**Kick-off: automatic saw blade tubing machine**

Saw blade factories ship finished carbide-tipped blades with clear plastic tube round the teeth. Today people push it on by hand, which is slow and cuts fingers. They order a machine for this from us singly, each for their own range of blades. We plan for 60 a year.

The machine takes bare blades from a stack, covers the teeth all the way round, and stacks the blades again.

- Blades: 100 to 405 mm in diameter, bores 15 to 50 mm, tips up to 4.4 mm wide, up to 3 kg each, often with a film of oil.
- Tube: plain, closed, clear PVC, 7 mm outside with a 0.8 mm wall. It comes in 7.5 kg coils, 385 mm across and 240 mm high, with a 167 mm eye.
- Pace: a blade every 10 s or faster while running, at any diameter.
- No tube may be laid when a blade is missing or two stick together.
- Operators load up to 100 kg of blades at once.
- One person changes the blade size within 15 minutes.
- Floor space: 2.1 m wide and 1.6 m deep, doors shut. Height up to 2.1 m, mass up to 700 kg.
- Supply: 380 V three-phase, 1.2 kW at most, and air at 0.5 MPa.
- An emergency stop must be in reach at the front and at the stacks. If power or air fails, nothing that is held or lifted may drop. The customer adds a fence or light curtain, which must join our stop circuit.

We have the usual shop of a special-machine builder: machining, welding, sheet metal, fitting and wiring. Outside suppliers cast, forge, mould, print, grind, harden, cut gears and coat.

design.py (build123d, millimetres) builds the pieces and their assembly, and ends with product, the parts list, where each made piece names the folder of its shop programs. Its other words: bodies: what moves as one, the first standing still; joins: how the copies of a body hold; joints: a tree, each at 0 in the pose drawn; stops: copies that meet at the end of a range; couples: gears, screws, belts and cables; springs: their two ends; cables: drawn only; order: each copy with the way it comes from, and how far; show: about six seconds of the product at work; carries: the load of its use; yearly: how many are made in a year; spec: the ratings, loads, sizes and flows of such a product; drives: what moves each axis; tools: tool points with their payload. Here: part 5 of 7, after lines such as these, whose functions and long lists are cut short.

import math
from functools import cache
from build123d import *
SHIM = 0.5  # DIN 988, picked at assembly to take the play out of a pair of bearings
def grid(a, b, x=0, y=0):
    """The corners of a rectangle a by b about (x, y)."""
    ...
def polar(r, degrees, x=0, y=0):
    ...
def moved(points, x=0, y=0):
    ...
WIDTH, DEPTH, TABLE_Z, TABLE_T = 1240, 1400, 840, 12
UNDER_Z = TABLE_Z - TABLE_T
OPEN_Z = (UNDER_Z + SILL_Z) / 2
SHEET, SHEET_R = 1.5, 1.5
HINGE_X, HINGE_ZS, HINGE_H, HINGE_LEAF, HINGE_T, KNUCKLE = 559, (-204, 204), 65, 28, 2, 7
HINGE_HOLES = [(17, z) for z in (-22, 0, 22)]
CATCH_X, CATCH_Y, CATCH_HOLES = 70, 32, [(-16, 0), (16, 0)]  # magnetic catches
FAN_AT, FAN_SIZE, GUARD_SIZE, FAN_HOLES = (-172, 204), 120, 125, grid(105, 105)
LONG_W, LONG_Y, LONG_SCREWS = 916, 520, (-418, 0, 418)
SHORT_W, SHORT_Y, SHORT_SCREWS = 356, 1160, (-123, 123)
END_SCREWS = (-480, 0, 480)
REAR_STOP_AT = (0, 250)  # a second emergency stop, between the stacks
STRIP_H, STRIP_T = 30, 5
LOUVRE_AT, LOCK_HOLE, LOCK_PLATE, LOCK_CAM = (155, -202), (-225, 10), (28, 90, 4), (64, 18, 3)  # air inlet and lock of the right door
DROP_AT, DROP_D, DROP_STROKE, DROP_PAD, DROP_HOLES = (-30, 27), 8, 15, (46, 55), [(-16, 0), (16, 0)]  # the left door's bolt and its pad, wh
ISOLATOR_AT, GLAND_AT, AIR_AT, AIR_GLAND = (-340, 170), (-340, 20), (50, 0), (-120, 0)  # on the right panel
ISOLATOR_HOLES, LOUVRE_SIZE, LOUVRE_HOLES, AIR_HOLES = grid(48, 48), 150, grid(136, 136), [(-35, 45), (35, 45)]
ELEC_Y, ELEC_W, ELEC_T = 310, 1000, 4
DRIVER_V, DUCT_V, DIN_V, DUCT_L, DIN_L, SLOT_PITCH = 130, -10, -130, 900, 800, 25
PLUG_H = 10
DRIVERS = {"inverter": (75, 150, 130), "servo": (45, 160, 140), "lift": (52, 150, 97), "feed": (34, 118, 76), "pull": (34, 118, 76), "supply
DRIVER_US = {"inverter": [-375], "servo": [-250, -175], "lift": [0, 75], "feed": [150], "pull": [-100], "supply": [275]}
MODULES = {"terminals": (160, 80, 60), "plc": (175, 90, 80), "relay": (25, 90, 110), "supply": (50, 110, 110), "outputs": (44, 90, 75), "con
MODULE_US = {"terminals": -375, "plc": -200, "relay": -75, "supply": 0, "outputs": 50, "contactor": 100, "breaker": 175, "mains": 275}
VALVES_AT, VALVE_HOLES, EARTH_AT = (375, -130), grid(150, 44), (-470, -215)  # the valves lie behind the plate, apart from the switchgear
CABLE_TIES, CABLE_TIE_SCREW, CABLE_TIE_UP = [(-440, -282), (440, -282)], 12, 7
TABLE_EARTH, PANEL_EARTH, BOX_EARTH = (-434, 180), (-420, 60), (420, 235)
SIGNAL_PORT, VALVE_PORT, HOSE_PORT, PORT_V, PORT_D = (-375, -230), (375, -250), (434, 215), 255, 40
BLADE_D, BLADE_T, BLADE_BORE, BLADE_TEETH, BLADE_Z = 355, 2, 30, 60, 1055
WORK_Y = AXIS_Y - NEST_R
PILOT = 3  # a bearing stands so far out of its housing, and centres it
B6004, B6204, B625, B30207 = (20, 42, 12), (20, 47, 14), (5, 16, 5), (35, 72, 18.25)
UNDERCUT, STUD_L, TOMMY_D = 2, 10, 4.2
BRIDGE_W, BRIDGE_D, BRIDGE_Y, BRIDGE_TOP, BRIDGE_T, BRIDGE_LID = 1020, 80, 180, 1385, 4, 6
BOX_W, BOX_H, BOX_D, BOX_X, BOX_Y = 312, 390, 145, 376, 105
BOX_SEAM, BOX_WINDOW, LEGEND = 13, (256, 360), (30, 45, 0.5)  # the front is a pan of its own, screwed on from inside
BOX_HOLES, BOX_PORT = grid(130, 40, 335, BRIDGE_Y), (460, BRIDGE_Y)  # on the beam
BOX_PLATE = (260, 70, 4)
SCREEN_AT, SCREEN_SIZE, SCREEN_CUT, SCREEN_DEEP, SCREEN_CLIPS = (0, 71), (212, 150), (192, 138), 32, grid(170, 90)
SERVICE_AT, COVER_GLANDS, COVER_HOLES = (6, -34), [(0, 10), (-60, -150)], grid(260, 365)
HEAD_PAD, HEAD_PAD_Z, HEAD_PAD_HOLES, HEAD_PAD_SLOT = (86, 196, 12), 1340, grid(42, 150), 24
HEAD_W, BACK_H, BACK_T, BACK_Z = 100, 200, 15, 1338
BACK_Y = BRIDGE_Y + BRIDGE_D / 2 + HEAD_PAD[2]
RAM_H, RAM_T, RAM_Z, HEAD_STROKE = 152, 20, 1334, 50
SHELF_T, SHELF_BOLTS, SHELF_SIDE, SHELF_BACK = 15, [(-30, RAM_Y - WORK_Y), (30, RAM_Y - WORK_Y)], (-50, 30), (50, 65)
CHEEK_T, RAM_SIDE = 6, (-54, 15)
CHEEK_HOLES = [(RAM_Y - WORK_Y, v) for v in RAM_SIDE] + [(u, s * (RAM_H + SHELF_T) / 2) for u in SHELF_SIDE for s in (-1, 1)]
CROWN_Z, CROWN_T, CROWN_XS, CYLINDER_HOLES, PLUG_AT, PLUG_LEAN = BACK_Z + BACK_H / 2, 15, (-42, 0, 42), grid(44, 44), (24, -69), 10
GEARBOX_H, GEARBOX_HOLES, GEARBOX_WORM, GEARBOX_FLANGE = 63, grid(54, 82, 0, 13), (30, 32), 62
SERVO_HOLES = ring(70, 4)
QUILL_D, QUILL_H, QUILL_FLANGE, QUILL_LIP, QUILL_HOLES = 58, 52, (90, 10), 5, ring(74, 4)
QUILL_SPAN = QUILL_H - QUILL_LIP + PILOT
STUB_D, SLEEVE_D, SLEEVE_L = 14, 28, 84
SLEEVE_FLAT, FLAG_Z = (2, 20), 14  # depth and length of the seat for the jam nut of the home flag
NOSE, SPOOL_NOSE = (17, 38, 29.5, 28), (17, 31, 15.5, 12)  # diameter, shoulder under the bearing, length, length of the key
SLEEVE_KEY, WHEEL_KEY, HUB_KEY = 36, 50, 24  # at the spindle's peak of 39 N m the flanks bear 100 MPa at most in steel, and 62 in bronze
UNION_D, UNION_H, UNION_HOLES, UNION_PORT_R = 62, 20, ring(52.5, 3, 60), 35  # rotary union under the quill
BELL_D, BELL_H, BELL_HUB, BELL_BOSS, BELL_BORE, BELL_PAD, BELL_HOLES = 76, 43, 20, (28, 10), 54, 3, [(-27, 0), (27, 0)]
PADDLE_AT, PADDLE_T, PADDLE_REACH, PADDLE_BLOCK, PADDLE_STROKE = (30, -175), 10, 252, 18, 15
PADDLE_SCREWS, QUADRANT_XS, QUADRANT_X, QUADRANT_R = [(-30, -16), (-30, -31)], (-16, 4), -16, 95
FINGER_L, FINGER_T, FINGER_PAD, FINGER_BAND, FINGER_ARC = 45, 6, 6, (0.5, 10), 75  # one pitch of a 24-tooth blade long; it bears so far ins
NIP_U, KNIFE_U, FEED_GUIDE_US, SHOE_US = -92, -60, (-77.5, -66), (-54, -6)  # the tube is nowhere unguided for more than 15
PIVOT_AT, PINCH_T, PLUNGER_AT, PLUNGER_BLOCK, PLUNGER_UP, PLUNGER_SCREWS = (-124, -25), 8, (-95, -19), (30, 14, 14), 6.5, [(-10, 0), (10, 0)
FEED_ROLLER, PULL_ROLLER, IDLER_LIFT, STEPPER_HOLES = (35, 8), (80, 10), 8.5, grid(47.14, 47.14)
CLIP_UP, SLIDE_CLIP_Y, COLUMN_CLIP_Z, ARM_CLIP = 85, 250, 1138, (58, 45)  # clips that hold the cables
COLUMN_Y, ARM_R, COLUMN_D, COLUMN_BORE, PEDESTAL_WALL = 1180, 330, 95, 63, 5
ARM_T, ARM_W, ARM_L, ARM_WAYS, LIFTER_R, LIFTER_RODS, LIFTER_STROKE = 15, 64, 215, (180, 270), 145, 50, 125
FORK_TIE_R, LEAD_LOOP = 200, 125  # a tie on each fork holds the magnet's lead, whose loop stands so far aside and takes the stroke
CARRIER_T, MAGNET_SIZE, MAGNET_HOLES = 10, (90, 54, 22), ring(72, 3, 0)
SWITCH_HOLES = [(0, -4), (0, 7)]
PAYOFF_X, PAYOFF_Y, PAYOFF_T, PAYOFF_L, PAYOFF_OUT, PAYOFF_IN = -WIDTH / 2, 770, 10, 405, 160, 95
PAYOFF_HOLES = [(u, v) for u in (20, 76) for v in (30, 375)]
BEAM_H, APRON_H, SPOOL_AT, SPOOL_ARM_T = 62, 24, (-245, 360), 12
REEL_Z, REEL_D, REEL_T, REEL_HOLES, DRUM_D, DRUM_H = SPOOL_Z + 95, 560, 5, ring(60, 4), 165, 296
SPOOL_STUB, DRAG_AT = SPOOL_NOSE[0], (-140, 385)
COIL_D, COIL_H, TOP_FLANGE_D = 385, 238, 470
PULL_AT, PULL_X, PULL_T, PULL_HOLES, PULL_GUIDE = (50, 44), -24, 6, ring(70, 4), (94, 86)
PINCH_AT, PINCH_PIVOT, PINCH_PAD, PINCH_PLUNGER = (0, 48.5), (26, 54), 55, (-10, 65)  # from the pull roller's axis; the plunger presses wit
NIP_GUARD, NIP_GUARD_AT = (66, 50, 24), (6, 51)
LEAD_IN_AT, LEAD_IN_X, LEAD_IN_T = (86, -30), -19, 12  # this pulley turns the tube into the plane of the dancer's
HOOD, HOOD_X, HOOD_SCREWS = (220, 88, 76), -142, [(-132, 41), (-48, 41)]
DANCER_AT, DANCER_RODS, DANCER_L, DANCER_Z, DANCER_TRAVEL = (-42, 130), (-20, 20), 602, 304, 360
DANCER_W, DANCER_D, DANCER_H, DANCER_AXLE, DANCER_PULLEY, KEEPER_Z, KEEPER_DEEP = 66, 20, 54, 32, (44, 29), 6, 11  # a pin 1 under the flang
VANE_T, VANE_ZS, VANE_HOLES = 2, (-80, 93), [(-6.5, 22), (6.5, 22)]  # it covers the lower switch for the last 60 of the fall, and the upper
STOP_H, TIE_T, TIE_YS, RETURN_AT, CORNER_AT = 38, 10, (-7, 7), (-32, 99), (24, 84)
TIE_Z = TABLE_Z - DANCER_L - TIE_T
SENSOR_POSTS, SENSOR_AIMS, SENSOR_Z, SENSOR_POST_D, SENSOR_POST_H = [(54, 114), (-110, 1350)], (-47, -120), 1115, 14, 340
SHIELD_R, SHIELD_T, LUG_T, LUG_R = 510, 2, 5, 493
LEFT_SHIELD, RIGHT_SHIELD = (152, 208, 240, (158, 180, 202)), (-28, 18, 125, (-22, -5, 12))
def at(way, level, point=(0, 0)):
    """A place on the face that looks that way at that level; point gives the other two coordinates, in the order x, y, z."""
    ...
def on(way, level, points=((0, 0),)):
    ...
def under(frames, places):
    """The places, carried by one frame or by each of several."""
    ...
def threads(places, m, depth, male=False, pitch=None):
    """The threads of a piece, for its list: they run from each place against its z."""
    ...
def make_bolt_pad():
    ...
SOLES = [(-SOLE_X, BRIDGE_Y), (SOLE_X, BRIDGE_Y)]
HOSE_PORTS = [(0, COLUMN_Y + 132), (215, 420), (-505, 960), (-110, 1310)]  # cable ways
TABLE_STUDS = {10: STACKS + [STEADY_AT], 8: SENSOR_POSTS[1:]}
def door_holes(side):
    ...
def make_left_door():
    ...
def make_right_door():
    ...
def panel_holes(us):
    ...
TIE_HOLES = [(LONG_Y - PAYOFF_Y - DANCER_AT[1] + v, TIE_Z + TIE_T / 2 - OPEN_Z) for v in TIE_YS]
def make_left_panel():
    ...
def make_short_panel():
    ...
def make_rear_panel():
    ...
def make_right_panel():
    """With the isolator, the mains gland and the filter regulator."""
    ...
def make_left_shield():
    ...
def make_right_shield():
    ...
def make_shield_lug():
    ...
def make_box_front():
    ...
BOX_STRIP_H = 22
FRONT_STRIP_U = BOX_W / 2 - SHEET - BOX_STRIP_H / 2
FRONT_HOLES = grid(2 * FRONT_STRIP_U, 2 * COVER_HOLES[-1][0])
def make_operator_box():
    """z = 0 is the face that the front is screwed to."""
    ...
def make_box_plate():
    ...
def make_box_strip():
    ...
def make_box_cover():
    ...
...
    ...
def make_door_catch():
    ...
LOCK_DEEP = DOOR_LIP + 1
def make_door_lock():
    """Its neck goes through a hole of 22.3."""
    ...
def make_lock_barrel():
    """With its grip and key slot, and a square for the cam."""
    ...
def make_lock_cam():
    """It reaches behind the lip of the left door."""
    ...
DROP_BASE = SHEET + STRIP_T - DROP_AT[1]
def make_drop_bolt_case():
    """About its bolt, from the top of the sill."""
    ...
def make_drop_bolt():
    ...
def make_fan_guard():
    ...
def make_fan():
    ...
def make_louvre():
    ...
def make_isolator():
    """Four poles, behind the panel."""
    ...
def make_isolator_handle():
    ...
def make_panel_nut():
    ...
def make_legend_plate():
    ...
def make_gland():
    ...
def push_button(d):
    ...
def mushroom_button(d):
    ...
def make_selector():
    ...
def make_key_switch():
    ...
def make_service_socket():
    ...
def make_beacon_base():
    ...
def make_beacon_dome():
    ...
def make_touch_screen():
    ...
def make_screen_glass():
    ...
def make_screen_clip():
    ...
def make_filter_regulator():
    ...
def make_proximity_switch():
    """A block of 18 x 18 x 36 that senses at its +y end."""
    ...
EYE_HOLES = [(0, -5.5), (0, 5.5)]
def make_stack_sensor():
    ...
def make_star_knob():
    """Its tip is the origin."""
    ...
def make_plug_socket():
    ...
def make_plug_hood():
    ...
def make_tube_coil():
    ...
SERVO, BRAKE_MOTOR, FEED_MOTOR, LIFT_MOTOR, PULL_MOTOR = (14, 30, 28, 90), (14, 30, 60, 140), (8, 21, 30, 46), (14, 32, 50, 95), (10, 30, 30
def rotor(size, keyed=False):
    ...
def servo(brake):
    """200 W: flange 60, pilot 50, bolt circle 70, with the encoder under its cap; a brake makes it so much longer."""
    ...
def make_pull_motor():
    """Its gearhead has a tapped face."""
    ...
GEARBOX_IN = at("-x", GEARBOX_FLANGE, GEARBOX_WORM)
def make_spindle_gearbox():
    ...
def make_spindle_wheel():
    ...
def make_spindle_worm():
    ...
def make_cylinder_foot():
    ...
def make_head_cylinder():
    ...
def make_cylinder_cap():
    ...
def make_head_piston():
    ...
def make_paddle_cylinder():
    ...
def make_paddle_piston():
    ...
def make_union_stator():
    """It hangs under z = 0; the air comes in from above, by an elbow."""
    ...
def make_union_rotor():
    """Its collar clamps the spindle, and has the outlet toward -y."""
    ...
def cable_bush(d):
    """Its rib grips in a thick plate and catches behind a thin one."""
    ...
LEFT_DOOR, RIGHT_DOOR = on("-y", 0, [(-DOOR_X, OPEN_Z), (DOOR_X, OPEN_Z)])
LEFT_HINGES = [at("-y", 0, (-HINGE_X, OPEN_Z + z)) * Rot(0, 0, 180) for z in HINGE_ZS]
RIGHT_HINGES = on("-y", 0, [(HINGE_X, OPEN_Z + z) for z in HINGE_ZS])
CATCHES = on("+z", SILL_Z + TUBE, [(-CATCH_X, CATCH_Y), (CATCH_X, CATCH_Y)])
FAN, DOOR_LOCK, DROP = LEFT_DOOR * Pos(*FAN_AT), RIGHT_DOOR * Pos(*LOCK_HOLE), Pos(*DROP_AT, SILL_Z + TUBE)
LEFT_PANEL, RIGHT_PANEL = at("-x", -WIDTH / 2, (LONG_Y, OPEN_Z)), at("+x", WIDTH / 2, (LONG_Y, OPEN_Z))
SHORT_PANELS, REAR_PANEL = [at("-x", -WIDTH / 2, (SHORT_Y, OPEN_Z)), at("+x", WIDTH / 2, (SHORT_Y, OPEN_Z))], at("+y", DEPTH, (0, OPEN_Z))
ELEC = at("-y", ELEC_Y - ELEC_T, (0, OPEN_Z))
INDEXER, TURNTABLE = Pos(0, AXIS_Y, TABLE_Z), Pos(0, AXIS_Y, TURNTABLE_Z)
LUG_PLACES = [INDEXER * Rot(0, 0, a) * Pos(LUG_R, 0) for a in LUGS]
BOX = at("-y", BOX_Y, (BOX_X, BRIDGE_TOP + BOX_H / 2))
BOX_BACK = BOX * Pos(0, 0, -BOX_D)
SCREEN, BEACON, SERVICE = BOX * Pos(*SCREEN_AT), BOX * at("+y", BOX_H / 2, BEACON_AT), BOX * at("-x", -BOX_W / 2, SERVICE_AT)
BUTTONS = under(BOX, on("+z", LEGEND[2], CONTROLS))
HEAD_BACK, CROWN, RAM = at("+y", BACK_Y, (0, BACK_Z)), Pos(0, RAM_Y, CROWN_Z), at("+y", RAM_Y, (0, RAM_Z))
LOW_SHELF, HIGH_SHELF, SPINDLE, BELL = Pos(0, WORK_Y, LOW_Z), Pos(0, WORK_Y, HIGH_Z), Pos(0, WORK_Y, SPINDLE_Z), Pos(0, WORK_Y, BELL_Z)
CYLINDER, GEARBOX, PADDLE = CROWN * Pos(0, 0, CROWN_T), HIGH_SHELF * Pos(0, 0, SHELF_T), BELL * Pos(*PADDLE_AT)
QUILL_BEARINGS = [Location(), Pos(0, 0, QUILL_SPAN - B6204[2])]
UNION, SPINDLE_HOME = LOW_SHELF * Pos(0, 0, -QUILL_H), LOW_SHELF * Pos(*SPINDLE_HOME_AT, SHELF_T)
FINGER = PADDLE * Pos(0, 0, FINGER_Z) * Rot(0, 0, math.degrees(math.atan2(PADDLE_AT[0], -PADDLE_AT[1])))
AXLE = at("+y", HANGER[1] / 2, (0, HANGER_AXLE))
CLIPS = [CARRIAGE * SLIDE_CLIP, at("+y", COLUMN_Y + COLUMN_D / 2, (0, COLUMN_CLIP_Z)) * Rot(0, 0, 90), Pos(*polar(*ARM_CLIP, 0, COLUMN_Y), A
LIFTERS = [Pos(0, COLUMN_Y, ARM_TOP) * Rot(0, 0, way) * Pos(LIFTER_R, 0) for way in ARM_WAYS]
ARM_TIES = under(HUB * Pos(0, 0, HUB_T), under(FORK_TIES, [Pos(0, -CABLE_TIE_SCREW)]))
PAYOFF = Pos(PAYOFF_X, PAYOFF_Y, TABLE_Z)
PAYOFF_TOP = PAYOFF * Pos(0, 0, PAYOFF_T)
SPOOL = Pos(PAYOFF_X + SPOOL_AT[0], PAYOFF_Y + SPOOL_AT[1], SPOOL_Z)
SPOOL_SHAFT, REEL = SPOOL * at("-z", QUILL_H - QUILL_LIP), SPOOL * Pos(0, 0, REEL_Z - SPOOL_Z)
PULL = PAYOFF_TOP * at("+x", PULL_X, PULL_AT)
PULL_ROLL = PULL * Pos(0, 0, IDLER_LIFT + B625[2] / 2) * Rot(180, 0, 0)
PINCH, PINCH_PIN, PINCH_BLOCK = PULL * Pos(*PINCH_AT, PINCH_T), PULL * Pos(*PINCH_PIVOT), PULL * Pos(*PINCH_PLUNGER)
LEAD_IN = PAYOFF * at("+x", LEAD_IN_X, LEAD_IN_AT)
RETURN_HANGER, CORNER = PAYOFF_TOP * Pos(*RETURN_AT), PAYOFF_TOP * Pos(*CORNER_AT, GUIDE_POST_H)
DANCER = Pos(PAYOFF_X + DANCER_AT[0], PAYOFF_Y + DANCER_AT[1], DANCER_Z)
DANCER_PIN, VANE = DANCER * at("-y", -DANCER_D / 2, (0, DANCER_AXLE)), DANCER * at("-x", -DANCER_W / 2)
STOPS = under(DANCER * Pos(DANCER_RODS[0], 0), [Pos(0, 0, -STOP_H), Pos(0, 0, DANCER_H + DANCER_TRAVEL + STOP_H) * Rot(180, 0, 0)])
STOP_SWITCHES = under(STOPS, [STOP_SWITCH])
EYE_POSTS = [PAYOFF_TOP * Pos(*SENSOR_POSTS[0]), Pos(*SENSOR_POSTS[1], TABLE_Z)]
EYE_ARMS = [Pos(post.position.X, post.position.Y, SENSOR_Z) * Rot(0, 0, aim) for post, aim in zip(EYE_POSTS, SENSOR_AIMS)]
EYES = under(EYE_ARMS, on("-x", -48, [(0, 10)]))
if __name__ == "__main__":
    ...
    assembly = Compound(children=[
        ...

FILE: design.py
        *[p * cap_screw(8, 30) for p in under(LOW_SHELF, on("-z", 0, SHELF_BOLTS)) + under(HIGH_SHELF, on("+z", SHELF_T, SHELF_BOLTS))],  # Cap screw M8x30
        SPINDLE * make_spindle(),  # Spindle-1
        *[p * inner_ring(B6204) for p in under(SPINDLE, QUILL_BEARINGS)],  # Bearing 7204 inner ring
        *[p * outer_ring(B6204) for p in under(SPINDLE, QUILL_BEARINGS)],  # Bearing 7204 outer ring
        SPINDLE * Pos(0, 0, SPINDLE_KEYS[0][1]) * key(NOSE[0], NOSE[3]),  # Key 5x28-1
        SPINDLE * Pos(0, 0, SPINDLE_KEYS[1][1]) * key(STUB_D, SLEEVE_KEY),  # Key 5x36-1
        LOW_SHELF * make_quill(),  # Quill-1
        SPINDLE * Pos(0, 0, QUILL_SPAN) * washer(37, 46.9, SHIM),  # Shim ring 47-1
        Pos(0, WORK_Y, SLEEVE_Z) * make_drive_sleeve(),  # Drive sleeve-1
        Pos(0, WORK_Y, SLEEVE_Z) * SLEEVE_SCREWS[0] * Pos(0, 0, -SLEEVE_FLAT[0]) * nut(5, thin=True),  # Thin nut M5-1
        Pos(0, WORK_Y, SLEEVE_Z) * SLEEVE_SCREWS[0] * Pos(0, 0, 1) * cap_screw(5, 8),  # Cap screw M5x8-1
        *[p * cap_screw(6, 20) for p in under(LOW_SHELF, on("-z", -QUILL_FLANGE[1], QUILL_HOLES))],  # Cap screw M6x20
        UNION * make_union_stator(),  # Union stator-1
        UNION * make_union_rotor(),  # Union rotor-1
        *[p * cap_screw(3, 25) for p in under(UNION, on("-z", -UNION_H, UNION_HOLES))],  # Cap screw M3x25
        SPINDLE_HOME * make_proximity_switch(),  # Proximity switch-5
        *[p * cap_screw(3, 20) for p in under(SPINDLE_HOME, on("+z", 14, SWITCH_HOLES))],  # Cap screw M3x20
        Pos(0, WORK_Y, SHAFT_Z) * make_drive_shaft(),  # Drive shaft-1
        Pos(0, WORK_Y, SHAFT_Z + SHAFT_KEYS[0][1]) * key(STUB_D, SLEEVE_KEY),  # Key 5x36-2
        Pos(0, WORK_Y, SHAFT_Z + SHAFT_KEYS[1][1]) * key(STUB_D, WHEEL_KEY),  # Key 5x50-1
        Pos(0, WORK_Y, SLEEVE_Z) * SLEEVE_SCREWS[1] * Pos(0, 0, -1) * set_screw(5, 6),  # Set screw M5x6-1
        GEARBOX * make_spindle_gearbox(),  # Spindle gearbox-1
        GEARBOX * make_spindle_wheel(),  # Spindle wheel-1
        GEARBOX * GEARBOX_IN * make_spindle_worm(),  # Spindle worm-1
        GEARBOX * GEARBOX_IN * servo(0),  # Servo-1
        GEARBOX * GEARBOX_IN * rotor(SERVO, True),  # Servo rotor-1
        *[p * cap_screw(5, 16) for p in under(GEARBOX * GEARBOX_IN, on("-z", -8, SERVO_HOLES))],  # Cap screw M5x16
        *[p * cap_screw(6, 75) for p in under(GEARBOX, on("+z", GEARBOX_H, GEARBOX_HOLES))],  # Cap screw M6x75
        at("+x", HEAD_W / 2, (WORK_Y, RAM_Z)) * make_head_cheek(),  # Head cheek-1
        at("+x", -HEAD_W / 2 - CHEEK_T, (WORK_Y, RAM_Z)) * make_head_cheek(),  # Head cheek-2
        *[p * cap_screw(5, 16) for p in [at(way, s * (HEAD_W / 2 + CHEEK_T), p) for way, s in (("+x", 1), ("-x", -1)) for p in moved(CHEEK_HOLES, WORK_Y, RAM_Z)]],  # Cap screw M5x16
        CROWN * make_head_crown(),  # Head crown-1
        CYLINDER * make_cylinder_foot(),  # Cylinder foot-1
        CYLINDER * make_head_cylinder(),  # Head cylinder-1
        CYLINDER * make_cylinder_cap(),  # Cylinder cap-1
        CYLINDER * make_head_piston(),  # Head piston-1
        *[p * button_screw(6, 25) for p in under(CROWN, on("-z", 0, CYLINDER_HOLES))],  # Button screw M6x25
        *[p * cap_screw(8, 30) for p in under(CROWN, on("+z", CROWN_T, CROWN_SCREWS))],  # Cap screw M8x30
        CYLINDER * Pos(*PLUG_AT) * make_plug_socket(),  # Plug socket-1
        CYLINDER * Pos(*PLUG_AT) * Rot(0, PLUG_LEAN, 0) * make_plug_hood(),  # Plug hood-1
        BELL * make_clamp_bell(),  # Clamp bell-1
        BELL * Pos(0, 0, -BELL_H - BELL_PAD) * make_clamp_pad(),  # Clamp pad-1
        BELL * make_paddle_arm(),  # Paddle arm-1
        *[p * cap_screw(5, 16) for p in under(BELL, on("+z", PADDLE_T, BELL_HOLES))],  # Cap screw M5x16
        PADDLE * make_paddle_block(),  # Paddle block-1
        *[p * cap_screw(6, 20) for p in under(PADDLE, on("+z", PADDLE_T, PADDLE_SCREWS))],  # Cap screw M6x20
        PADDLE * make_paddle_cylinder(),  # Paddle cylinder-1
        PADDLE * make_paddle_piston(),  # Paddle piston-1
        FINGER * Pos(0, 0, FINGER_T) * nut(5),  # Nut M5-1
        FINGER * make_paddle_finger(),  # Paddle finger-1
        FINGER * make_finger_pad(),  # Finger pad-1
        PADDLE * at("-y", PADDLE_FRONT, (QUADRANT_X, -PADDLE_BLOCK / 2)) * make_quadrant(),  # Quadrant-1
        *[p * lock_washer(4) for p in under(PADDLE, on("-y", PADDLE_FRONT - 3, [(x, -PADDLE_BLOCK / 2) for x in QUADRANT_XS]))],  # Lock washer M4
        *[p * LOCKED[4] * button_screw(4, 10) for p in under(PADDLE, on("-y", PADDLE_FRONT - 3, [(x, -PADDLE_BLOCK / 2) for x in QUADRANT_XS]))],  # Button screw M4x10
        BELL * at("-z", -BELL_HUB) * washer(5.3, 20, 1.5),  # Wide washer M5-1
        BELL * at("-z", -BELL_HUB - 1.5) * lock_washer(5),  # Lock washer M5-11
        BELL * at("-z", -BELL_HUB - 1.5) * LOCKED[5] * button_screw(5, 12),  # Button screw M5x12-1
        *[p * cap_screw(8, 25) for p in on("-y", BACK_Y - HEAD_PAD[2], moved(HEAD_PAD_HOLES, 0, HEAD_PAD_Z))],  # Cap screw M8x25
        # Operator box
        BOX * Pos(0, 0, -BOX_SEAM) * make_operator_box(),  # Operator box-1
        BOX * make_box_front(),  # Box front-1
        *[p * make_box_strip() for p in [BOX * Pos(s * FRONT_STRIP_U, 0, -BOX_SEAM) * Rot(0, 0, 90) for s in (-1, 1)]],  # Box strip
        *[p * lock_washer(5) for p in under(BOX, on("-z", -BOX_SEAM - SHEET, FRONT_HOLES))],  # Lock washer M5
        *[p * LOCKED[5] * button_screw(5, 8) for p in under(BOX, on("-z", -BOX_SEAM - SHEET, FRONT_HOLES))],  # Button screw M5x8
        *[p * make_legend_plate() for p in BUTTONS],  # Legend plate
        *[p * make_box_strip() for p in under(BOX_BACK, on("+z", SHEET, [(0, s * (BOX_H / 2 - SHEET - BOX_STRIP_H / 2)) for s in (-1, 1)]))],  # Box strip
        at("-z", BRIDGE_TOP, BOX_EARTH) * cap_screw(6, 20),  # Earth stud-2
        Pos(*BOX_EARTH, BRIDGE_TOP + SHEET) * washer(6.4, 11, 0.7),  # Toothed washer-3
        Pos(*BOX_EARTH, BRIDGE_TOP + SHEET + 0.7) * nut(6),  # Nut M6-3
        Pos(BOX_X, BRIDGE_Y, BRIDGE_TOP + SHEET) * make_box_plate(),  # Box plate-1
        *[p * cap_screw(6, 12) for p in on("+z", BRIDGE_TOP + SHEET + BOX_PLATE[2], BOX_HOLES)],  # Cap screw M6x12
        Pos(*BOX_PORT, BRIDGE_TOP + SHEET + BOX_PLATE[2]) * cable_bush(PORT_D),  # Cable bush 40-13
        SCREEN * make_touch_screen(),  # Touch screen-1
        SCREEN * make_screen_glass(),  # Screen glass-1
        *[p * make_screen_clip() for p in [SCREEN * Pos(u, v, -SCREEN_DEEP) * Rot(0, 0, 180 * (u < 0)) for u, v in SCREEN_CLIPS]],  # Screen clip
        *[p * cap_screw(4, 10) for p in under(SCREEN, on("-z", -SCREEN_DEEP - 3, SCREEN_CLIPS))],  # Cap screw M4x10
        *[p * make_selector() for p in under([BUTTONS[0], BUTTONS[2]], [Rot(0, 0, -45)])],  # Selector
        BUTTONS[1] * push_button(26),  # Fault lamp-1
        BUTTONS[3] * push_button(34),  # Start button-1
        BUTTONS[4] * make_key_switch(),  # Key switch-1
        BUTTONS[5] * mushroom_button(38),  # Stop button-1
        BUTTONS[6] * push_button(23),  # Reset button-1
        BUTTONS[7] * mushroom_button(44),  # Emergency stop-1
        BEACON * make_beacon_base(),  # Beacon base-1
        BEACON * make_beacon_dome(),  # Beacon dome-1
        SERVICE * make_service_socket(),  # Service socket-1
        *[p * make_panel_nut() for p in under(BUTTONS, on("-z", -SHEET - LEGEND[2]))],  # Panel nut
        *[p * make_panel_nut() for p in under([BEACON, SERVICE], on("-z", -SHEET))],  # Panel nut
        BOX_BACK * make_box_cover(),  # Box cover-1
        *[p * make_gland() for p in under(BOX_BACK, on("-z", 0, COVER_GLANDS))],  # Gland
        *[p * make_panel_nut() for p in under(BOX_BACK, on("+z", SHEET, COVER_GLANDS))],  # Panel nut
        *[p * lock_washer(5) for p in under(BOX_BACK, on("-z", 0, COVER_HOLES))],  # Lock washer M5
        *[p * LOCKED[5] * button_screw(5, 8) for p in under(BOX_BACK, on("-z", 0, COVER_HOLES))],  # Button screw M5x8
        # Side panels and pay-off
        LEFT_PANEL * make_left_panel(),  # Left panel-1
        *[p * make_short_panel() for p in SHORT_PANELS],  # Short panel
        *[p * lock_washer(5) for p in under(LEFT_PANEL, on("+z", 0, panel_holes(LONG_SCREWS))) + under(SHORT_PANELS, on("+z", 0, panel_holes(SHORT_SCREWS)))],  # Lock washer M5
        *[p * LOCKED[5] * button_screw(5, 8) for p in under(LEFT_PANEL, on("+z", 0, panel_holes(LONG_SCREWS))) + under(SHORT_PANELS, on("+z", 0, panel_holes(SHORT_SCREWS)))],  # Button screw M5x8
        PAYOFF * make_payoff_deck(),  # Payoff deck-1
        PAYOFF * at("+x", -PAYOFF_OUT) * make_payoff_beam(),  # Payoff beam-1
        PAYOFF * at("-y", PAYOFF_T) * make_payoff_apron(),  # Payoff apron-1
        SPOOL * Pos(0, 0, -SPOOL_ARM_T) * make_spool_arm(),  # Spool arm-1
        PAYOFF_TOP * make_pull_bracket(),  # Pull bracket-1
        LEAD_IN * Pos(0, 0, -LEAD_IN_T) * make_lead_in_lug(),  # Lead in lug-1
        LEAD_IN * Pos(0, 0, 6) * make_guide_pulley(),  # Guide pulley-2
        LEAD_IN * make_shoulder_screw(),  # Shoulder screw-2
        RETURN_HANGER * make_pulley_block(),  # Pulley block-2

        *[p * cap_screw(4, 20) for p in under(PAYOFF, on("-z", 0, moved(HANGER_SCREWS, *RETURN_AT)))],  # Cap screw M4x20
        RETURN_HANGER * AXLE * Pos(0, 0, 6) * make_guide_pulley(),  # Guide pulley-3
        RETURN_HANGER * AXLE * make_shoulder_screw(),  # Shoulder screw-3
        at("-z", REEL_Z, moved([DRAG_AT], PAYOFF_X, PAYOFF_Y)[0]) * spring_plunger(12, 43, 5.5, 5),  # Drag plunger-1
        Pos(DANCER.position.X, DANCER.position.Y, TIE_Z) * make_dancer_tie(),  # Dancer tie-1
        *[p * make_dancer_rod() for p in under(PAYOFF, on("+z", -DANCER_L, DANCER_HOLES))],  # Dancer rod
        *[p * cap_screw(5, 20) for p in under(PAYOFF, on("-z", -DANCER_L - TIE_T, DANCER_HOLES))],  # Cap screw M5x20
        STOPS[0] * make_dancer_stop(),  # Dancer stop-1
        DANCER * make_dancer(),  # Dancer-1
        STOPS[1] * make_dancer_stop(),  # Dancer stop-2
        *[p * set_screw(5, 6) for p in under(STOPS, on("+y", 11, [(0, STOP_H / 2)]))],  # Set screw M5x6
        *[p * make_proximity_switch() for p in STOP_SWITCHES],  # Proximity switch
        *[p * cap_screw(3, 20) for p in under(STOP_SWITCHES, on("+z", 14, SWITCH_HOLES))],  # Cap screw M3x20
        DANCER_PIN * Pos(0, 0, 6) * make_dancer_pulley(),  # Dancer pulley-1
        DANCER_PIN * make_shoulder_screw(),  # Shoulder screw-4
        DANCER * at("-y", KEEPER_DEEP - DANCER_D / 2, (0, KEEPER_Z)) * dowel(6, 24),  # Keeper pin-1
        VANE * make_dancer_vane(),  # Dancer vane-1
        *[p * lock_washer(3) for p in under(VANE, on("+z", VANE_T, VANE_HOLES))],  # Lock washer M3
        *[p * LOCKED[3] * cap_screw(3, 6) for p in under(VANE, on("+z", VANE_T, VANE_HOLES))],  # Cap screw M3x6
        *[p * cap_screw(5, 20) for p in under(PAYOFF_TOP, on("+z", 0, DANCER_HOLES))],  # Cap screw M5x20
        PULL * Pos(0, 0, -PULL_T) * make_pull_motor(),  # Pull motor-1
        PULL * Pos(0, 0, -PULL_T) * rotor(PULL_MOTOR),  # Pull rotor-1
        *[p * button_screw(4, 12) for p in under(PULL, on("+z", 0, PULL_HOLES))],  # Button screw M4x12
        PULL_ROLL * make_pull_roller(),  # Pull roller-1
        PULL_ROLL * at("+x", 9.5, (0, -10)) * set_screw(4, 5),  # Set screw M4x5-2
        PULL * make_pinch_lever(),  # Pinch lever-1
        PINCH_PIN * make_idler_spacer(),  # Idler spacer-2
        PINCH_PIN * Pos(0, 0, IDLER_LIFT) * washer(5.3, 10, 1),  # Washer M5-5
        PINCH_PIN * Pos(0, 0, IDLER_LIFT + 1) * cap_screw(5, 16),  # Cap screw M5x16-48
        PINCH * washer(5.3, 10, 1),  # Washer M5-6
        PINCH * Pos(0, 0, 1) * inner_ring(B625),  # Bearing 625 inner ring-3
        PINCH * Pos(0, 0, 1) * outer_ring(B625),  # Bearing 625 outer ring-3
        PINCH * Pos(0, 0, 1 + B625[2]) * cap_screw(5, 12),  # Cap screw M5x12-3
        PINCH_BLOCK * make_plunger_block(),  # Plunger block-2
        PULL * at("+y", PINCH_PAD, (PINCH_PLUNGER[0], PLUNGER_UP)) * spring_plunger(8, 16, 4, 1.5),  # Idler plunger-2
        *[p * make_idler_spacer() for p in under(PINCH_BLOCK, on("+z", PLUNGER_BLOCK[2], PLUNGER_SCREWS))],  # Idler spacer
        PULL * Pos(*NIP_GUARD_AT, NIP_GUARD[2]) * make_nip_guard(),  # Nip guard-1
        *[p * cap_screw(4, 30) for p in under(PINCH_BLOCK, on("+z", NIP_GUARD[2], PLUNGER_SCREWS))],  # Cap screw M4x30
        PAYOFF_TOP * at("+x", PULL_X, PULL_GUIDE) * make_guide_eye(),  # Guide eye-3
        PAYOFF_TOP * Pos(*CORNER_AT) * make_guide_post(),  # Guide post-2
        PAYOFF * at("-z", 0, CORNER_AT) * flat_screw(6, 20),  # Countersunk screw M6x20-4
        CORNER * Pos(0, 0, 6) * make_guide_pulley(),  # Guide pulley-4
        CORNER * make_shoulder_screw(),  # Shoulder screw-5
        PAYOFF_TOP * at("-y", 0, (HOOD_X, HOOD[1] / 2)) * make_pull_hood(),  # Pull hood-1
        *[p * lock_washer(5) for p in under(PAYOFF_TOP, on("-y", 0, HOOD_SCREWS))],  # Lock washer M5
        *[p * LOCKED[5] * button_screw(5, 8) for p in under(PAYOFF_TOP, on("-y", 0, HOOD_SCREWS))],  # Button screw M5x8
        *[p * cap_screw(8, 20) for p in under(PAYOFF_TOP, on("+z", 0, PAYOFF_HOLES))],  # Cap screw M8x20
        *[p * lock_washer(5) for p in under(LEFT_PANEL, on("-z", -SHEET, TIE_HOLES))],  # Lock washer M5
        *[p * LOCKED[5] * button_screw(5, 10) for p in under(LEFT_PANEL, on("-z", -SHEET, TIE_HOLES))],  # Button screw M5x10
        SPOOL * Pos(0, 0, -PILOT - SHIM) * washer(37, 46.9, SHIM),  # Shim ring 47-2
        SPOOL_SHAFT * make_spool_shaft(),  # Spool shaft-1
        *[p * inner_ring(B6204) for p in under(SPOOL_SHAFT, QUILL_BEARINGS)],  # Bearing 6204 inner ring
        *[p * outer_ring(B6204) for p in under(SPOOL_SHAFT, QUILL_BEARINGS)],  # Bearing 6204 outer ring
        SPOOL_SHAFT * Pos(0, 0, nose_key(SPOOL_NOSE)[1]) * key(SPOOL_STUB, SPOOL_NOSE[3]),  # Key 5-1
        SPOOL * at("-z", 0) * make_quill(),  # Quill-2
        *[p * cap_screw(6, 20) for p in under(SPOOL, on("+z", QUILL_FLANGE[1], QUILL_HOLES))],  # Cap screw M6x20
        REEL * make_reel_plate(),  # Reel plate-1
        REEL * Pos(0, 0, REEL_T) * make_reel_drum(),  # Reel drum-1
        REEL * Pos(0, 0, REEL_T + DRUM_H) * make_reel_lid(),  # Reel lid-1
        REEL * Pos(0, 0, -REEL_HUB) * make_reel_hub(),  # Reel hub-1
        *[p * cap_screw(5, 16) for p in under(REEL, on("-z", 6 - REEL_HUB, REEL_HOLES))],  # Cap screw M5x16
        REEL * at("-x", -SPOOL_STUB / 2 - 12, (0, -REEL_HUB / 2)) * set_screw(6, 12),  # Set screw M6x12-1
        REEL * Pos(0, 0, REEL_T) * make_tube_coil(),  # Tube coil-1
        REEL * Pos(0, 0, REEL_T + COIL_H) * make_reel_flange(),  # Reel flange-1
        # Stack sensors and shields
        *[p * make_sensor_post() for p in EYE_POSTS],  # Sensor post
        *[p * make_sensor_arm() for p in EYE_ARMS],  # Sensor arm
        *[p * make_star_knob() for p in under(EYE_ARMS, on("+x", SENSOR_POST_D / 2, [(0, 10)]))],  # Star knob
        *[p * make_stack_sensor() for p in EYES],  # Stack sensor
        *[p * cap_screw(3, 25) for p in under(EYES, on("+z", 20, EYE_HOLES))],  # Cap screw M3x25
        INDEXER * Rot(0, 0, LEFT_SHIELD[0]) * make_left_shield(),  # Left shield-1
        *[p * make_shield_lug() for p in LUG_PLACES[:3]],  # Shield lug
        INDEXER * Rot(0, 0, RIGHT_SHIELD[0]) * make_right_shield(),  # Right shield-1
        *[p * make_shield_lug() for p in LUG_PLACES[3:]],  # Shield lug
        *[p * cap_screw(6, 16) for p in under(LUG_PLACES, on("+z", LUG_T))],  # Cap screw M6x16
        # Panels and doors
        RIGHT_PANEL * make_right_panel(),  # Right panel-1
        RIGHT_PANEL * Pos(*ISOLATOR_AT, -SHEET) * make_isolator(),  # Isolator-1
        RIGHT_PANEL * Pos(*ISOLATOR_AT) * make_isolator_handle(),  # Isolator handle-1
        *[p * button_screw(4, 16) for p in under(RIGHT_PANEL, on("+z", 5, moved(ISOLATOR_HOLES, *ISOLATOR_AT)))],  # Button screw M4x16
        RIGHT_PANEL * Pos(*PANEL_EARTH) * cap_screw(6, 20),  # Earth stud-3
        RIGHT_PANEL * at("-z", -SHEET, PANEL_EARTH) * washer(6.4, 11, 0.7),  # Toothed washer-4
        RIGHT_PANEL * at("-z", -SHEET - 0.7, PANEL_EARTH) * nut(6),  # Nut M6-4
        RIGHT_PANEL * Pos(*AIR_AT) * make_filter_regulator(),  # Filter regulator-1
        *[p * lock_washer(4) for p in under(RIGHT_PANEL, on("-z", -SHEET, moved(AIR_HOLES, *AIR_AT)))],  # Lock washer M4
        *[p * LOCKED[4] * button_screw(4, 8) for p in under(RIGHT_PANEL, on("-z", -SHEET, moved(AIR_HOLES, *AIR_AT)))],  # Button screw M4x8
        *[p * make_gland() for p in under(RIGHT_PANEL, on("+z", 0, [GLAND_AT, AIR_GLAND]))],  # Gland
        *[p * make_panel_nut() for p in under(RIGHT_PANEL, on("-z", -SHEET, [GLAND_AT, AIR_GLAND]))],  # Panel nut
        REAR_PANEL * make_rear_panel(),  # Rear panel-1
        REAR_PANEL * Pos(*REAR_STOP_AT) * mushroom_button(44),  # Emergency stop-2
        REAR_PANEL * at("-z", -SHEET, REAR_STOP_AT) * make_panel_nut(),  # Panel nut-15
        *[p * lock_washer(5) for p in under(RIGHT_PANEL, on("+z", 0, panel_holes(LONG_SCREWS))) + under(REAR_PANEL, on("+z", 0, panel_holes(END_SCREWS)))],  # Lock washer M5
        *[p * LOCKED[5] * button_screw(5, 8) for p in under(RIGHT_PANEL, on("+z", 0, panel_holes(LONG_SCREWS))) + under(REAR_PANEL, on("+z", 0, panel_holes(END_SCREWS)))],  # Button screw M5x8
        *[p * make_door_catch() for p in CATCHES],  # Door catch
        *[p * button_screw(4, 8) for p in under(CATCHES, on("+z", 3, CATCH_HOLES))],  # Button screw M4x8
        LEFT_DOOR * make_left_door(),  # Left door-1
        DROP * at("+y", DROP_BASE - STRIP_T, (0, DROP_PAD[1])) * make_bolt_pad(),  # Bolt pad-1
        DROP * make_drop_bolt_case(),  # Drop bolt case-1
        *[p * button_screw(5, 8) for p in under(DROP, on("+y", DROP_BASE + 4, moved(DROP_HOLES, 0, DROP_PAD[1])))],  # Button screw M5x8
        DROP * make_drop_bolt(),  # Drop bolt-1
        FAN * Pos(0, 0, -SHEET) * make_fan(),  # Fan-1
        FAN * make_fan_guard(),  # Fan guard-1
        *[p * button_screw(4, 16) for p in under(FAN, on("+z", 6, FAN_HOLES))],  # Button screw M4x16
        *[p * make_frame_leaf() for p in LEFT_HINGES],  # Frame leaf
        *[p * make_door_leaf() for p in LEFT_HINGES],  # Door leaf
        *[p * button_screw(4, 8) for p in under(LEFT_DOOR, on("+z", HINGE_T, door_holes(-1)))],  # Button screw M4x8
        *[p * nut(4) for p in under(LEFT_DOOR, on("-z", -SHEET, door_holes(-1)))],  # Nut M4
        *[p * button_screw(4, 8) for p in under(LEFT_HINGES, on("+z", HINGE_T, HINGE_HOLES))],  # Button screw M4x8
        RIGHT_DOOR * make_right_door(),  # Right door-1
        RIGHT_DOOR * Pos(*LOUVRE_AT) * make_louvre(),  # Louvre-1
        *[p * button_screw(4, 8) for p in under(RIGHT_DOOR, on("-z", -SHEET, moved(LOUVRE_HOLES, *LOUVRE_AT)))],  # Button screw M4x8
        DOOR_LOCK * make_door_lock(),  # Door lock-1
        DOOR_LOCK * make_lock_barrel(),  # Lock barrel-1
        DOOR_LOCK * at("-z", -SHEET) * make_panel_nut(),  # Panel nut-16
        DOOR_LOCK * Pos(0, 0, -LOCK_DEEP) * make_lock_cam(),  # Lock cam-1
        DOOR_LOCK * at("-z", -LOCK_DEEP - LOCK_CAM[2]) * washer(5.3, 20, 1.5),  # Wide washer M5-2
        DOOR_LOCK * at("-z", -LOCK_DEEP - LOCK_CAM[2] - 1.5) * lock_washer(5),  # Lock washer M5-50
        DOOR_LOCK * at("-z", -LOCK_DEEP - LOCK_CAM[2] - 1.5) * LOCKED[5] * button_screw(5, 10),  # Button screw M5x10-13
        *[p * make_frame_leaf() for p in RIGHT_HINGES],  # Frame leaf
        *[p * make_door_leaf() for p in RIGHT_HINGES],  # Door leaf
        *[p * button_screw(4, 8) for p in under(RIGHT_DOOR, on("+z", HINGE_T, door_holes(1)))],  # Button screw M4x8
        *[p * nut(4) for p in under(RIGHT_DOOR, on("-z", -SHEET, door_holes(1)))],  # Nut M4
        *[p * button_screw(4, 8) for p in under(RIGHT_HINGES, on("+z", HINGE_T, HINGE_HOLES))],  # Button screw M4x8
    ])


S235, DC01, C45, ALU, ALU_SHEET, SHAFT = "mild steel S235", "steel DC01", "steel C45", "aluminium 6061-T6", "aluminium 5052-H32", "hardened shaft steel"
WHITE, GREY, BLACK, BLACKENED, ZINC = "#e4e4df paint", "#b4b6b0 paint", "black paint", "blackened steel", "zinc steel"
STEEL, BRIGHT, CHROME, ANODISED, BLACK_ANODISED = "steel", "stainless steel", "chrome", "aluminium", "black anodised"
ABOVE, BELOW, FRONT, REAR, LEFT, RIGHT = [0, 0, 1], [0, 0, -1], [0, -1, 0], [0, 1, 0], [-1, 0, 0], [1, 0, 0]
NECK = threads([Location()], 22, 14, True, 1)
STUD = threads([Pos(0, 0, -UNDERCUT)], 10, STUD_L, True)
TABLE_THREADS = [t for m, points in TABLE_STUDS.items() for t in threads(on("+z", TABLE_T, points), m, TABLE_T)]


def made(folder, material, finish, **more):
    return {"folder": folder, "material": material, "finish": finish, **more}


def bought(name, finish=None, material=None, grams=None, **more):
    return {word: value for word, value in dict(bought=name, finish=finish, material=material, grams=grams, **more).items() if value}


def copies(name, first, last):
    return [f"{name}-{k}" for k in range(first, last + 1)]


def joined(copy, others, how):
    return [[copy, other, how] for other in others]


def put(names, way=None, travel=None):
    return {"put": names, "from": way, "travel": travel} if way else {"put": names}


def spot(place, x=0, y=0, z=0):
    return [round(v, 4) for v in (place * Pos(x, y, z)).position]


def pointing(place, x=0, y=0, z=1):
    return [round(v, 6) for v in (place * Pos(x, y, z)).position - place.position]


def joint(name, kind, carrier, place, span=None, axis=None, **more):
    """A joint that moves the body of its own name, about or along the z of that place unless an axis is given."""
    return {"name": name, "type": kind, "on": carrier, "moves": name, "at": spot(place), "axis": axis or pointing(place), **({"range": list(span)} if span else {}), **more}


def geared(follower, driver_joint, ratio, between):
    return {"follows": follower, "drive": driver_joint, "ratio": ratio, "between": between, "unit": True}


def drive(name, by, rated, peak, speed, brake=False):
    return {"joint": name, "by": by, "rated": rated, "peak": peak, "speed": speed, "brake": brake}


def stop(name, end, a, b):
    return {"joint": name, "at": end, "between": [a, b]}


RUN_IN = 16  # the blade turns so far, and takes the tube's end along under the press roller, before the paddle comes down


def wrapped(degrees):
    """The joints' values when the spindle stands at that angle; at -RUN_IN the tube's end has just reached the teeth."""
    length = -KNIFE_U + math.radians(degrees + RUN_IN) * BLADE_D / 2
    turn = lambda radius: round(math.degrees(length / radius))
    return {"spindle": degrees, "front nest": degrees + RUN_IN, "feed": -turn(17), "idler": turn(9), "guide pulley": -turn(28)}


def pulled(length, dancer):
    """The pay-off's values when so much tube has come off the reel."""
    turn = lambda radius: round(math.degrees(length / radius))
    return {"pull roller": turn(39.5), "spool": -turn(COIL_D / 2), "dancer": dancer}


RUBBER, GREY_PVC, BLUE, SEE_THROUGH, EARTH_WIRE = "black rubber", "grey plastic", "#2060c0 plastic", "clear", "#9ab520 plastic"


def cable(d, finish, *corners, sweep=3.3):
    """It runs through the corners, rounded to sweep diameters or a radius given fourth; a body's name says what carries the corners after it."""
    body, way, radii = "frame", [], []
    for corner in corners:
        if isinstance(corner, str):
            body = corner
        else:
            way.append((body, Vector(*corner[:3])))
            radii.append(corner[3] if len(corner) > 3 else sweep * d)
    legs = [b - a for (_, a), (_, b) in zip(way, way[1:])]
    wanted = [0] + [r * math.tan(math.radians(a.get_angle(b)) / 2) for r, a, b in zip(radii[1:], legs, legs[1:])] + [0]
    room = [min(1, (leg.length - 0.5) / (a + b + 1e-9)) for leg, a, b in zip(legs, wanted, wanted[1:])]
    back = [length * min(a, b) for length, a, b in zip(wanted, [1] + room, room + [1])]
    through = []
    for k, leg in enumerate(legs):
        along = leg.normalized()
        for (body, corner), shift in ((way[k], back[k]), (way[k + 1], -back[k + 1])):
            through.append([body, [round(v, 1) for v in corner + along * shift], [round(v, 3) for v in along]])
    return {"d": d, "finish": finish, "through": through}


def plate(u, v, w):
    """A point so far along, up and in front of the electrical plate."""
    return spot(ELEC, u, v, w)


def drive_end(kind, k=0, side=-1):
    """The terminals under (-1) or on top of (1) a driver."""
    return DRIVER_US[kind][k], DRIVER_V + side * (DRIVERS[kind][1] / 2 + PLUG_H)


def rail_end(kind, along=0, side=1):
    """The terminals on top of (1) or under (-1) a unit on the rail."""
    return MODULE_US[kind] + along, DIN_V + side * MODULES[kind][1] / 2


def ducted(d, finish, start, end, w, lane):
    """From one unit through the duct to another."""
    return cable(d, finish, plate(*start, w), plate(start[0], DUCT_V + lane, w), plate(end[0], DUCT_V + lane, w), plate(*end, w))


def rearward(start, w, dv=0):
    """From the terminals on top of a driver through the port above them."""
    u, z = start[0], PORT_V + dv
    return [plate(*start, w), plate(u, z, w), plate(u, z, -70)]


def signal(k):
    """From the terminal block, as the k-th cable through the lower left port, and up behind the plate."""
    du, dv = 7 * (k % 4 - 1.5), 7 * (k // 4 - 1.5)
    (u, v), z = rail_end("terminals", du, -1), SIGNAL_PORT[1] + dv
    return [plate(u, v, 24 - dv / 2), plate(u, z, 24 - dv / 2), plate(u, z, -70 + dv), plate(u, RUN_Z - OPEN_Z + dv, -70 + dv)]


def valve_port(valve, port):
    """Up from a port on top of the manifold, behind the plate."""
    u, v, w = VALVES_AT[0] + 21 * (valve - 2.5), VALVES_AT[1] + 42, -ELEC_T - 32 - 12 * port
    return [plate(u, v, w), plate(u, v + 50, w)]


def air(valve, port, k):
    """From the manifold up behind the plate, as the k-th of a bundle."""
    u, dv = VALVES_AT[0] + 8 * (k % 3 - 1), 8 * (k // 3 - 1)
    return [*valve_port(valve, port), plate(u, 60, -70 + dv), plate(u, RUN_Z - OPEN_Z + dv, -70 + dv)]


def rising(port, k, top, before=(), pitch=8):
    """Along under the table, and up through one of its holes as the k-th of a bundle."""
    x, y = moved([HOSE_PORTS[port]], *(grid(7, 7)[k] if port > 1 else (pitch * (k % 3 - 1), pitch * (k // 3 - 1))))[0]
    return [*[(u, v, RUN_Z + 3 * k) for u, v in before], (x, y, RUN_Z + 3 * k), (x, y, top)]


def leg_way(k, top):
    """Up the bridge's right leg into the operator box, as the k-th of a bundle."""
    du, dv = 9 * (k % 3 - 1), 9 * (k // 3 - 1)
    (x, y), (u, v) = moved([SOLES[1], BOX_PORT], du, dv)
    return [(x + 50, y + 90, 600), (x, y, 740), (x, y, 930), (u, v, 1020), (u, v, top)]


def to_box(start, w, lane, k, top):
    """From a unit out of the duct's right end, and up the leg."""
    way = leg_way(k, top)
    return [plate(*start, w), plate(start[0], DUCT_V + lane, w), plate(way[0][0] + 10, DUCT_V + lane, w), *way]


def air_to_head(valve, port, k):
    """From the manifold through the plate's upper port, unbroken up the leg, and out of the lower gland of the box."""
    x, y, z = spot(BOX_BACK, *polar(4, 90 + 120 * k, *COVER_GLANDS[1]))
    way = leg_way(k, z + 6)[2:]
    u, v = way[0][0], HOSE_PORT[1]
    return [*valve_port(valve, port), plate(u, 60, -50), plate(u, v, -50), (u, way[0][1], OPEN_Z + v), *way, (x, BRIDGE_Y + 9, z), (x, y + 60 + 8 * k, z)]


def to_conduit(k):
    """Across the box into the gland of the conduit."""
    x, y, z = spot(BOX_BACK, *polar(4, 90 + 120 * k, *COVER_GLANDS[0]))
    return [(x, BRIDGE_Y + 5, z), (x, y - 16, z)]


def button(k, back=0):
    return spot(BUTTONS[k], z=-45 - back)


def clipped(clip, k, *along):
    """Points along the bore of a clip, as the k-th of a bundle."""
    return [spot(CLIPS[clip], u, 8 * (k % 3 - 1), CLIP_UP + 8 * (k // 3 - 1)) for u in along]


def over_hub(k):
    """Up through the clip behind the column, and in a slack arch through the clip on the arm."""
    way = clipped(2, k, 70, -45)
    return [*rising(0, k, way[0][2], [(60, 1100), (70, 1290)]), "arm", *way]


def gripper(k, *points):
    return [spot(LIFTERS[k], *p) for p in points]


def to_magnet(k, body):
    """Through the tie on the fork, and in a loop beside the gripper, which stays above the blade, to its magnet."""
    x, z, bend = ARM_R - LIFTER_R, -80, 25
    before, behind = [spot(ARM_TIES[k], u, 0, CABLE_TIE_UP) for u in (-70, 45)]
    upper, lower, end = gripper(k, (x, LEAD_LOOP, CABLE_TIE_SCREW - ARM_T / 2), (x, LEAD_LOOP, z), (x, MAGNET_SIZE[0] / 2, z))
    return [*gripper(k, (-100, 42, 70)), before, (*behind, bend), (*upper, bend), body, (*lower, bend), end]


def plate_to_slide(k):
    """Through the table beside the slide, and in a slack loop through the clip on its carriage."""
    way = clipped(0, k, 50, -35)
    (x, _, z), port = way[0], rising(1, k, way[0][2])
    return [*port, (x + 60, port[-1][1] - 20, z), (x + 60, 310, z), "slide", *way]


def tied(k, along, dv):
    """From under the terminal block through a tie beside a door."""
    (u, v), (x, z) = rail_end("terminals", along, -1), CABLE_TIES[k]
    return [plate(u, v, 20), plate(u, z + 22, 20), plate(u, z + dv, CABLE_TIE_UP), plate(1.09 * x, z + dv, CABLE_TIE_UP)]


def bond(k, *way):
    """From the k-th earth terminal of the terminal block."""
    u, v = rail_end("terminals", 24 + 8 * k, -1)
    return cable(4, EARTH_WIRE, plate(u, v, 20), plate(u, -250 + 6 * k, 20), plate(u, -250 + 6 * k, 110), *way)


RUN_Z = 715  # cables cross the cabinet at this height
PAYOFF_WAY, REAR_WAY = [(-505, 700)], [(-140, 1000)]
CONDUIT = spot(BOX_BACK, *COVER_GLANDS[0], -22)
MAINS, AIR_INLET = spot(RIGHT_PANEL, *GLAND_AT), spot(RIGHT_PANEL, *AIR_GLAND)
SUPPLY_CABLES = [
    cable(12, RUBBER, (685, 900, 6), (685, MAINS[1], 6), (685, *MAINS[1:]), (540, *MAINS[1:]), (540, MAINS[1], 235), plate(MODULE_US["mains"], -225, 26), plate(*rail_end("mains", side=-1), 26)),
    cable(4, EARTH_WIRE, plate(*rail_end("mains", -14, -1), 12), plate(MODULE_US["mains"] - 14, -200, 12), (240, 215, 200), (-440, 215, 200), plate(*EARTH_AT, 45), plate(*EARTH_AT, 17)),
    cable(8, RUBBER, plate(*rail_end("mains"), 26), plate(MODULE_US["mains"], -60, 26), (400, 190, 400), (490, 180, 500), (500, 180, 608), (558, 180, 608)),
    cable(8, RUBBER, (558, 180, 652), (480, 180, 652), (480, 150, 480), (400, 150, 240), plate(MODULE_US["breaker"], -220, 30), plate(*rail_end("breaker", side=-1), 30)),
    cable(4, EARTH_WIRE, plate(*rail_end("terminals", -50, -1), 12), plate(-425, EARTH_AT[1], 12), plate(EARTH_AT[0] + 3, EARTH_AT[1], 12)),
    bond(0, (-434, 180, 400), (*TABLE_EARTH, UNDER_Z - 6.7)),
    bond(1, (520, 190, 216), (545, 100, 520), spot(RIGHT_PANEL, *PANEL_EARTH, -20)),
    *[cable(4, EARTH_WIRE, *tied(k, 40 + 8 * k, -2.2), (s * 500, 240, 165), (s * 380, 110, 175), door, (s * 542, 50, 256), (s * 542, 6, 256)) for k, (s, door) in enumerate(((-1, "left door"), (1, "right door")))],
    bond(4, (470, 180, 240), *[(x, y - 5.5, z) for x, y, z in leg_way(1, 1450)[1:]], (*BOX_EARTH, 1450), (*BOX_EARTH, BRIDGE_TOP + 20)),
    ducted(7, RUBBER, rail_end("breaker"), rail_end("contactor"), 20, -8),
    ducted(6, RUBBER, rail_end("breaker"), rail_end("supply"), 44, -10),
    ducted(7, RUBBER, rail_end("contactor"), drive_end("inverter"), 28, 0),
    ducted(6, RUBBER, rail_end("contactor"), drive_end("servo"), 36, -4),
    ducted(6, RUBBER, rail_end("contactor"), drive_end("servo", 1), 44, 4),
    ducted(6, RUBBER, rail_end("contactor"), drive_end("supply"), 52, 0),
    *[ducted(6, RUBBER, drive_end("supply"), end, w, 10) for end, w in ((drive_end("lift"), 20), (drive_end("lift", 1), 28), (drive_end("feed"), 36), (drive_end("pull"), 44))],
    *[ducted(5, GREY_PVC, rail_end("supply"), end, w, -12) for end, w in ((rail_end("relay"), 20), (rail_end("plc", 50), 26), (rail_end("terminals", 50), 16))],
    *[ducted(5, GREY_PVC, start, rail_end("outputs"), w, -10) for start, w in ((rail_end("relay"), 48), (rail_end("plc", 25), 40), (rail_end("terminals", 0), 18))],
    ducted(5, GREY_PVC, rail_end("relay"), rail_end("contactor"), 55, -12),
    ducted(5, GREY_PVC, rail_end("relay"), rail_end("plc", 75), 34, -12),
    ducted(7, GREY_PVC, rail_end("plc", -75), rail_end("terminals", 25), 24, -7),
    *[ducted(5, GREY_PVC, rail_end("plc", along), end, w, 12) for along, end, w in (
        (-75, drive_end("inverter"), 50), (0, drive_end("servo"), 52), (-25, drive_end("servo", 1), 20), (25, drive_end("lift"), 38), (50, drive_end("lift", 1), 46), (75, drive_end("feed"), 54), (-50, drive_end("pull"), 30))],
    cable(6, GREY_PVC, plate(*rail_end("plc", 60, -1), 30), plate(-140, VALVE_PORT[1], 30), plate(*VALVE_PORT, 30), plate(*VALVE_PORT, -42), plate(VALVES_AT[0], VALVES_AT[1] - 42, -42)),
    cable(4, GREY_PVC, *tied(0, -30, 2.2), (-520, 200, 270), (-400, 100, 340), (-520, 130, 520), "left door", (-470, 70, 560), (-470, 20, 560), (-470, 20, 604)),
]
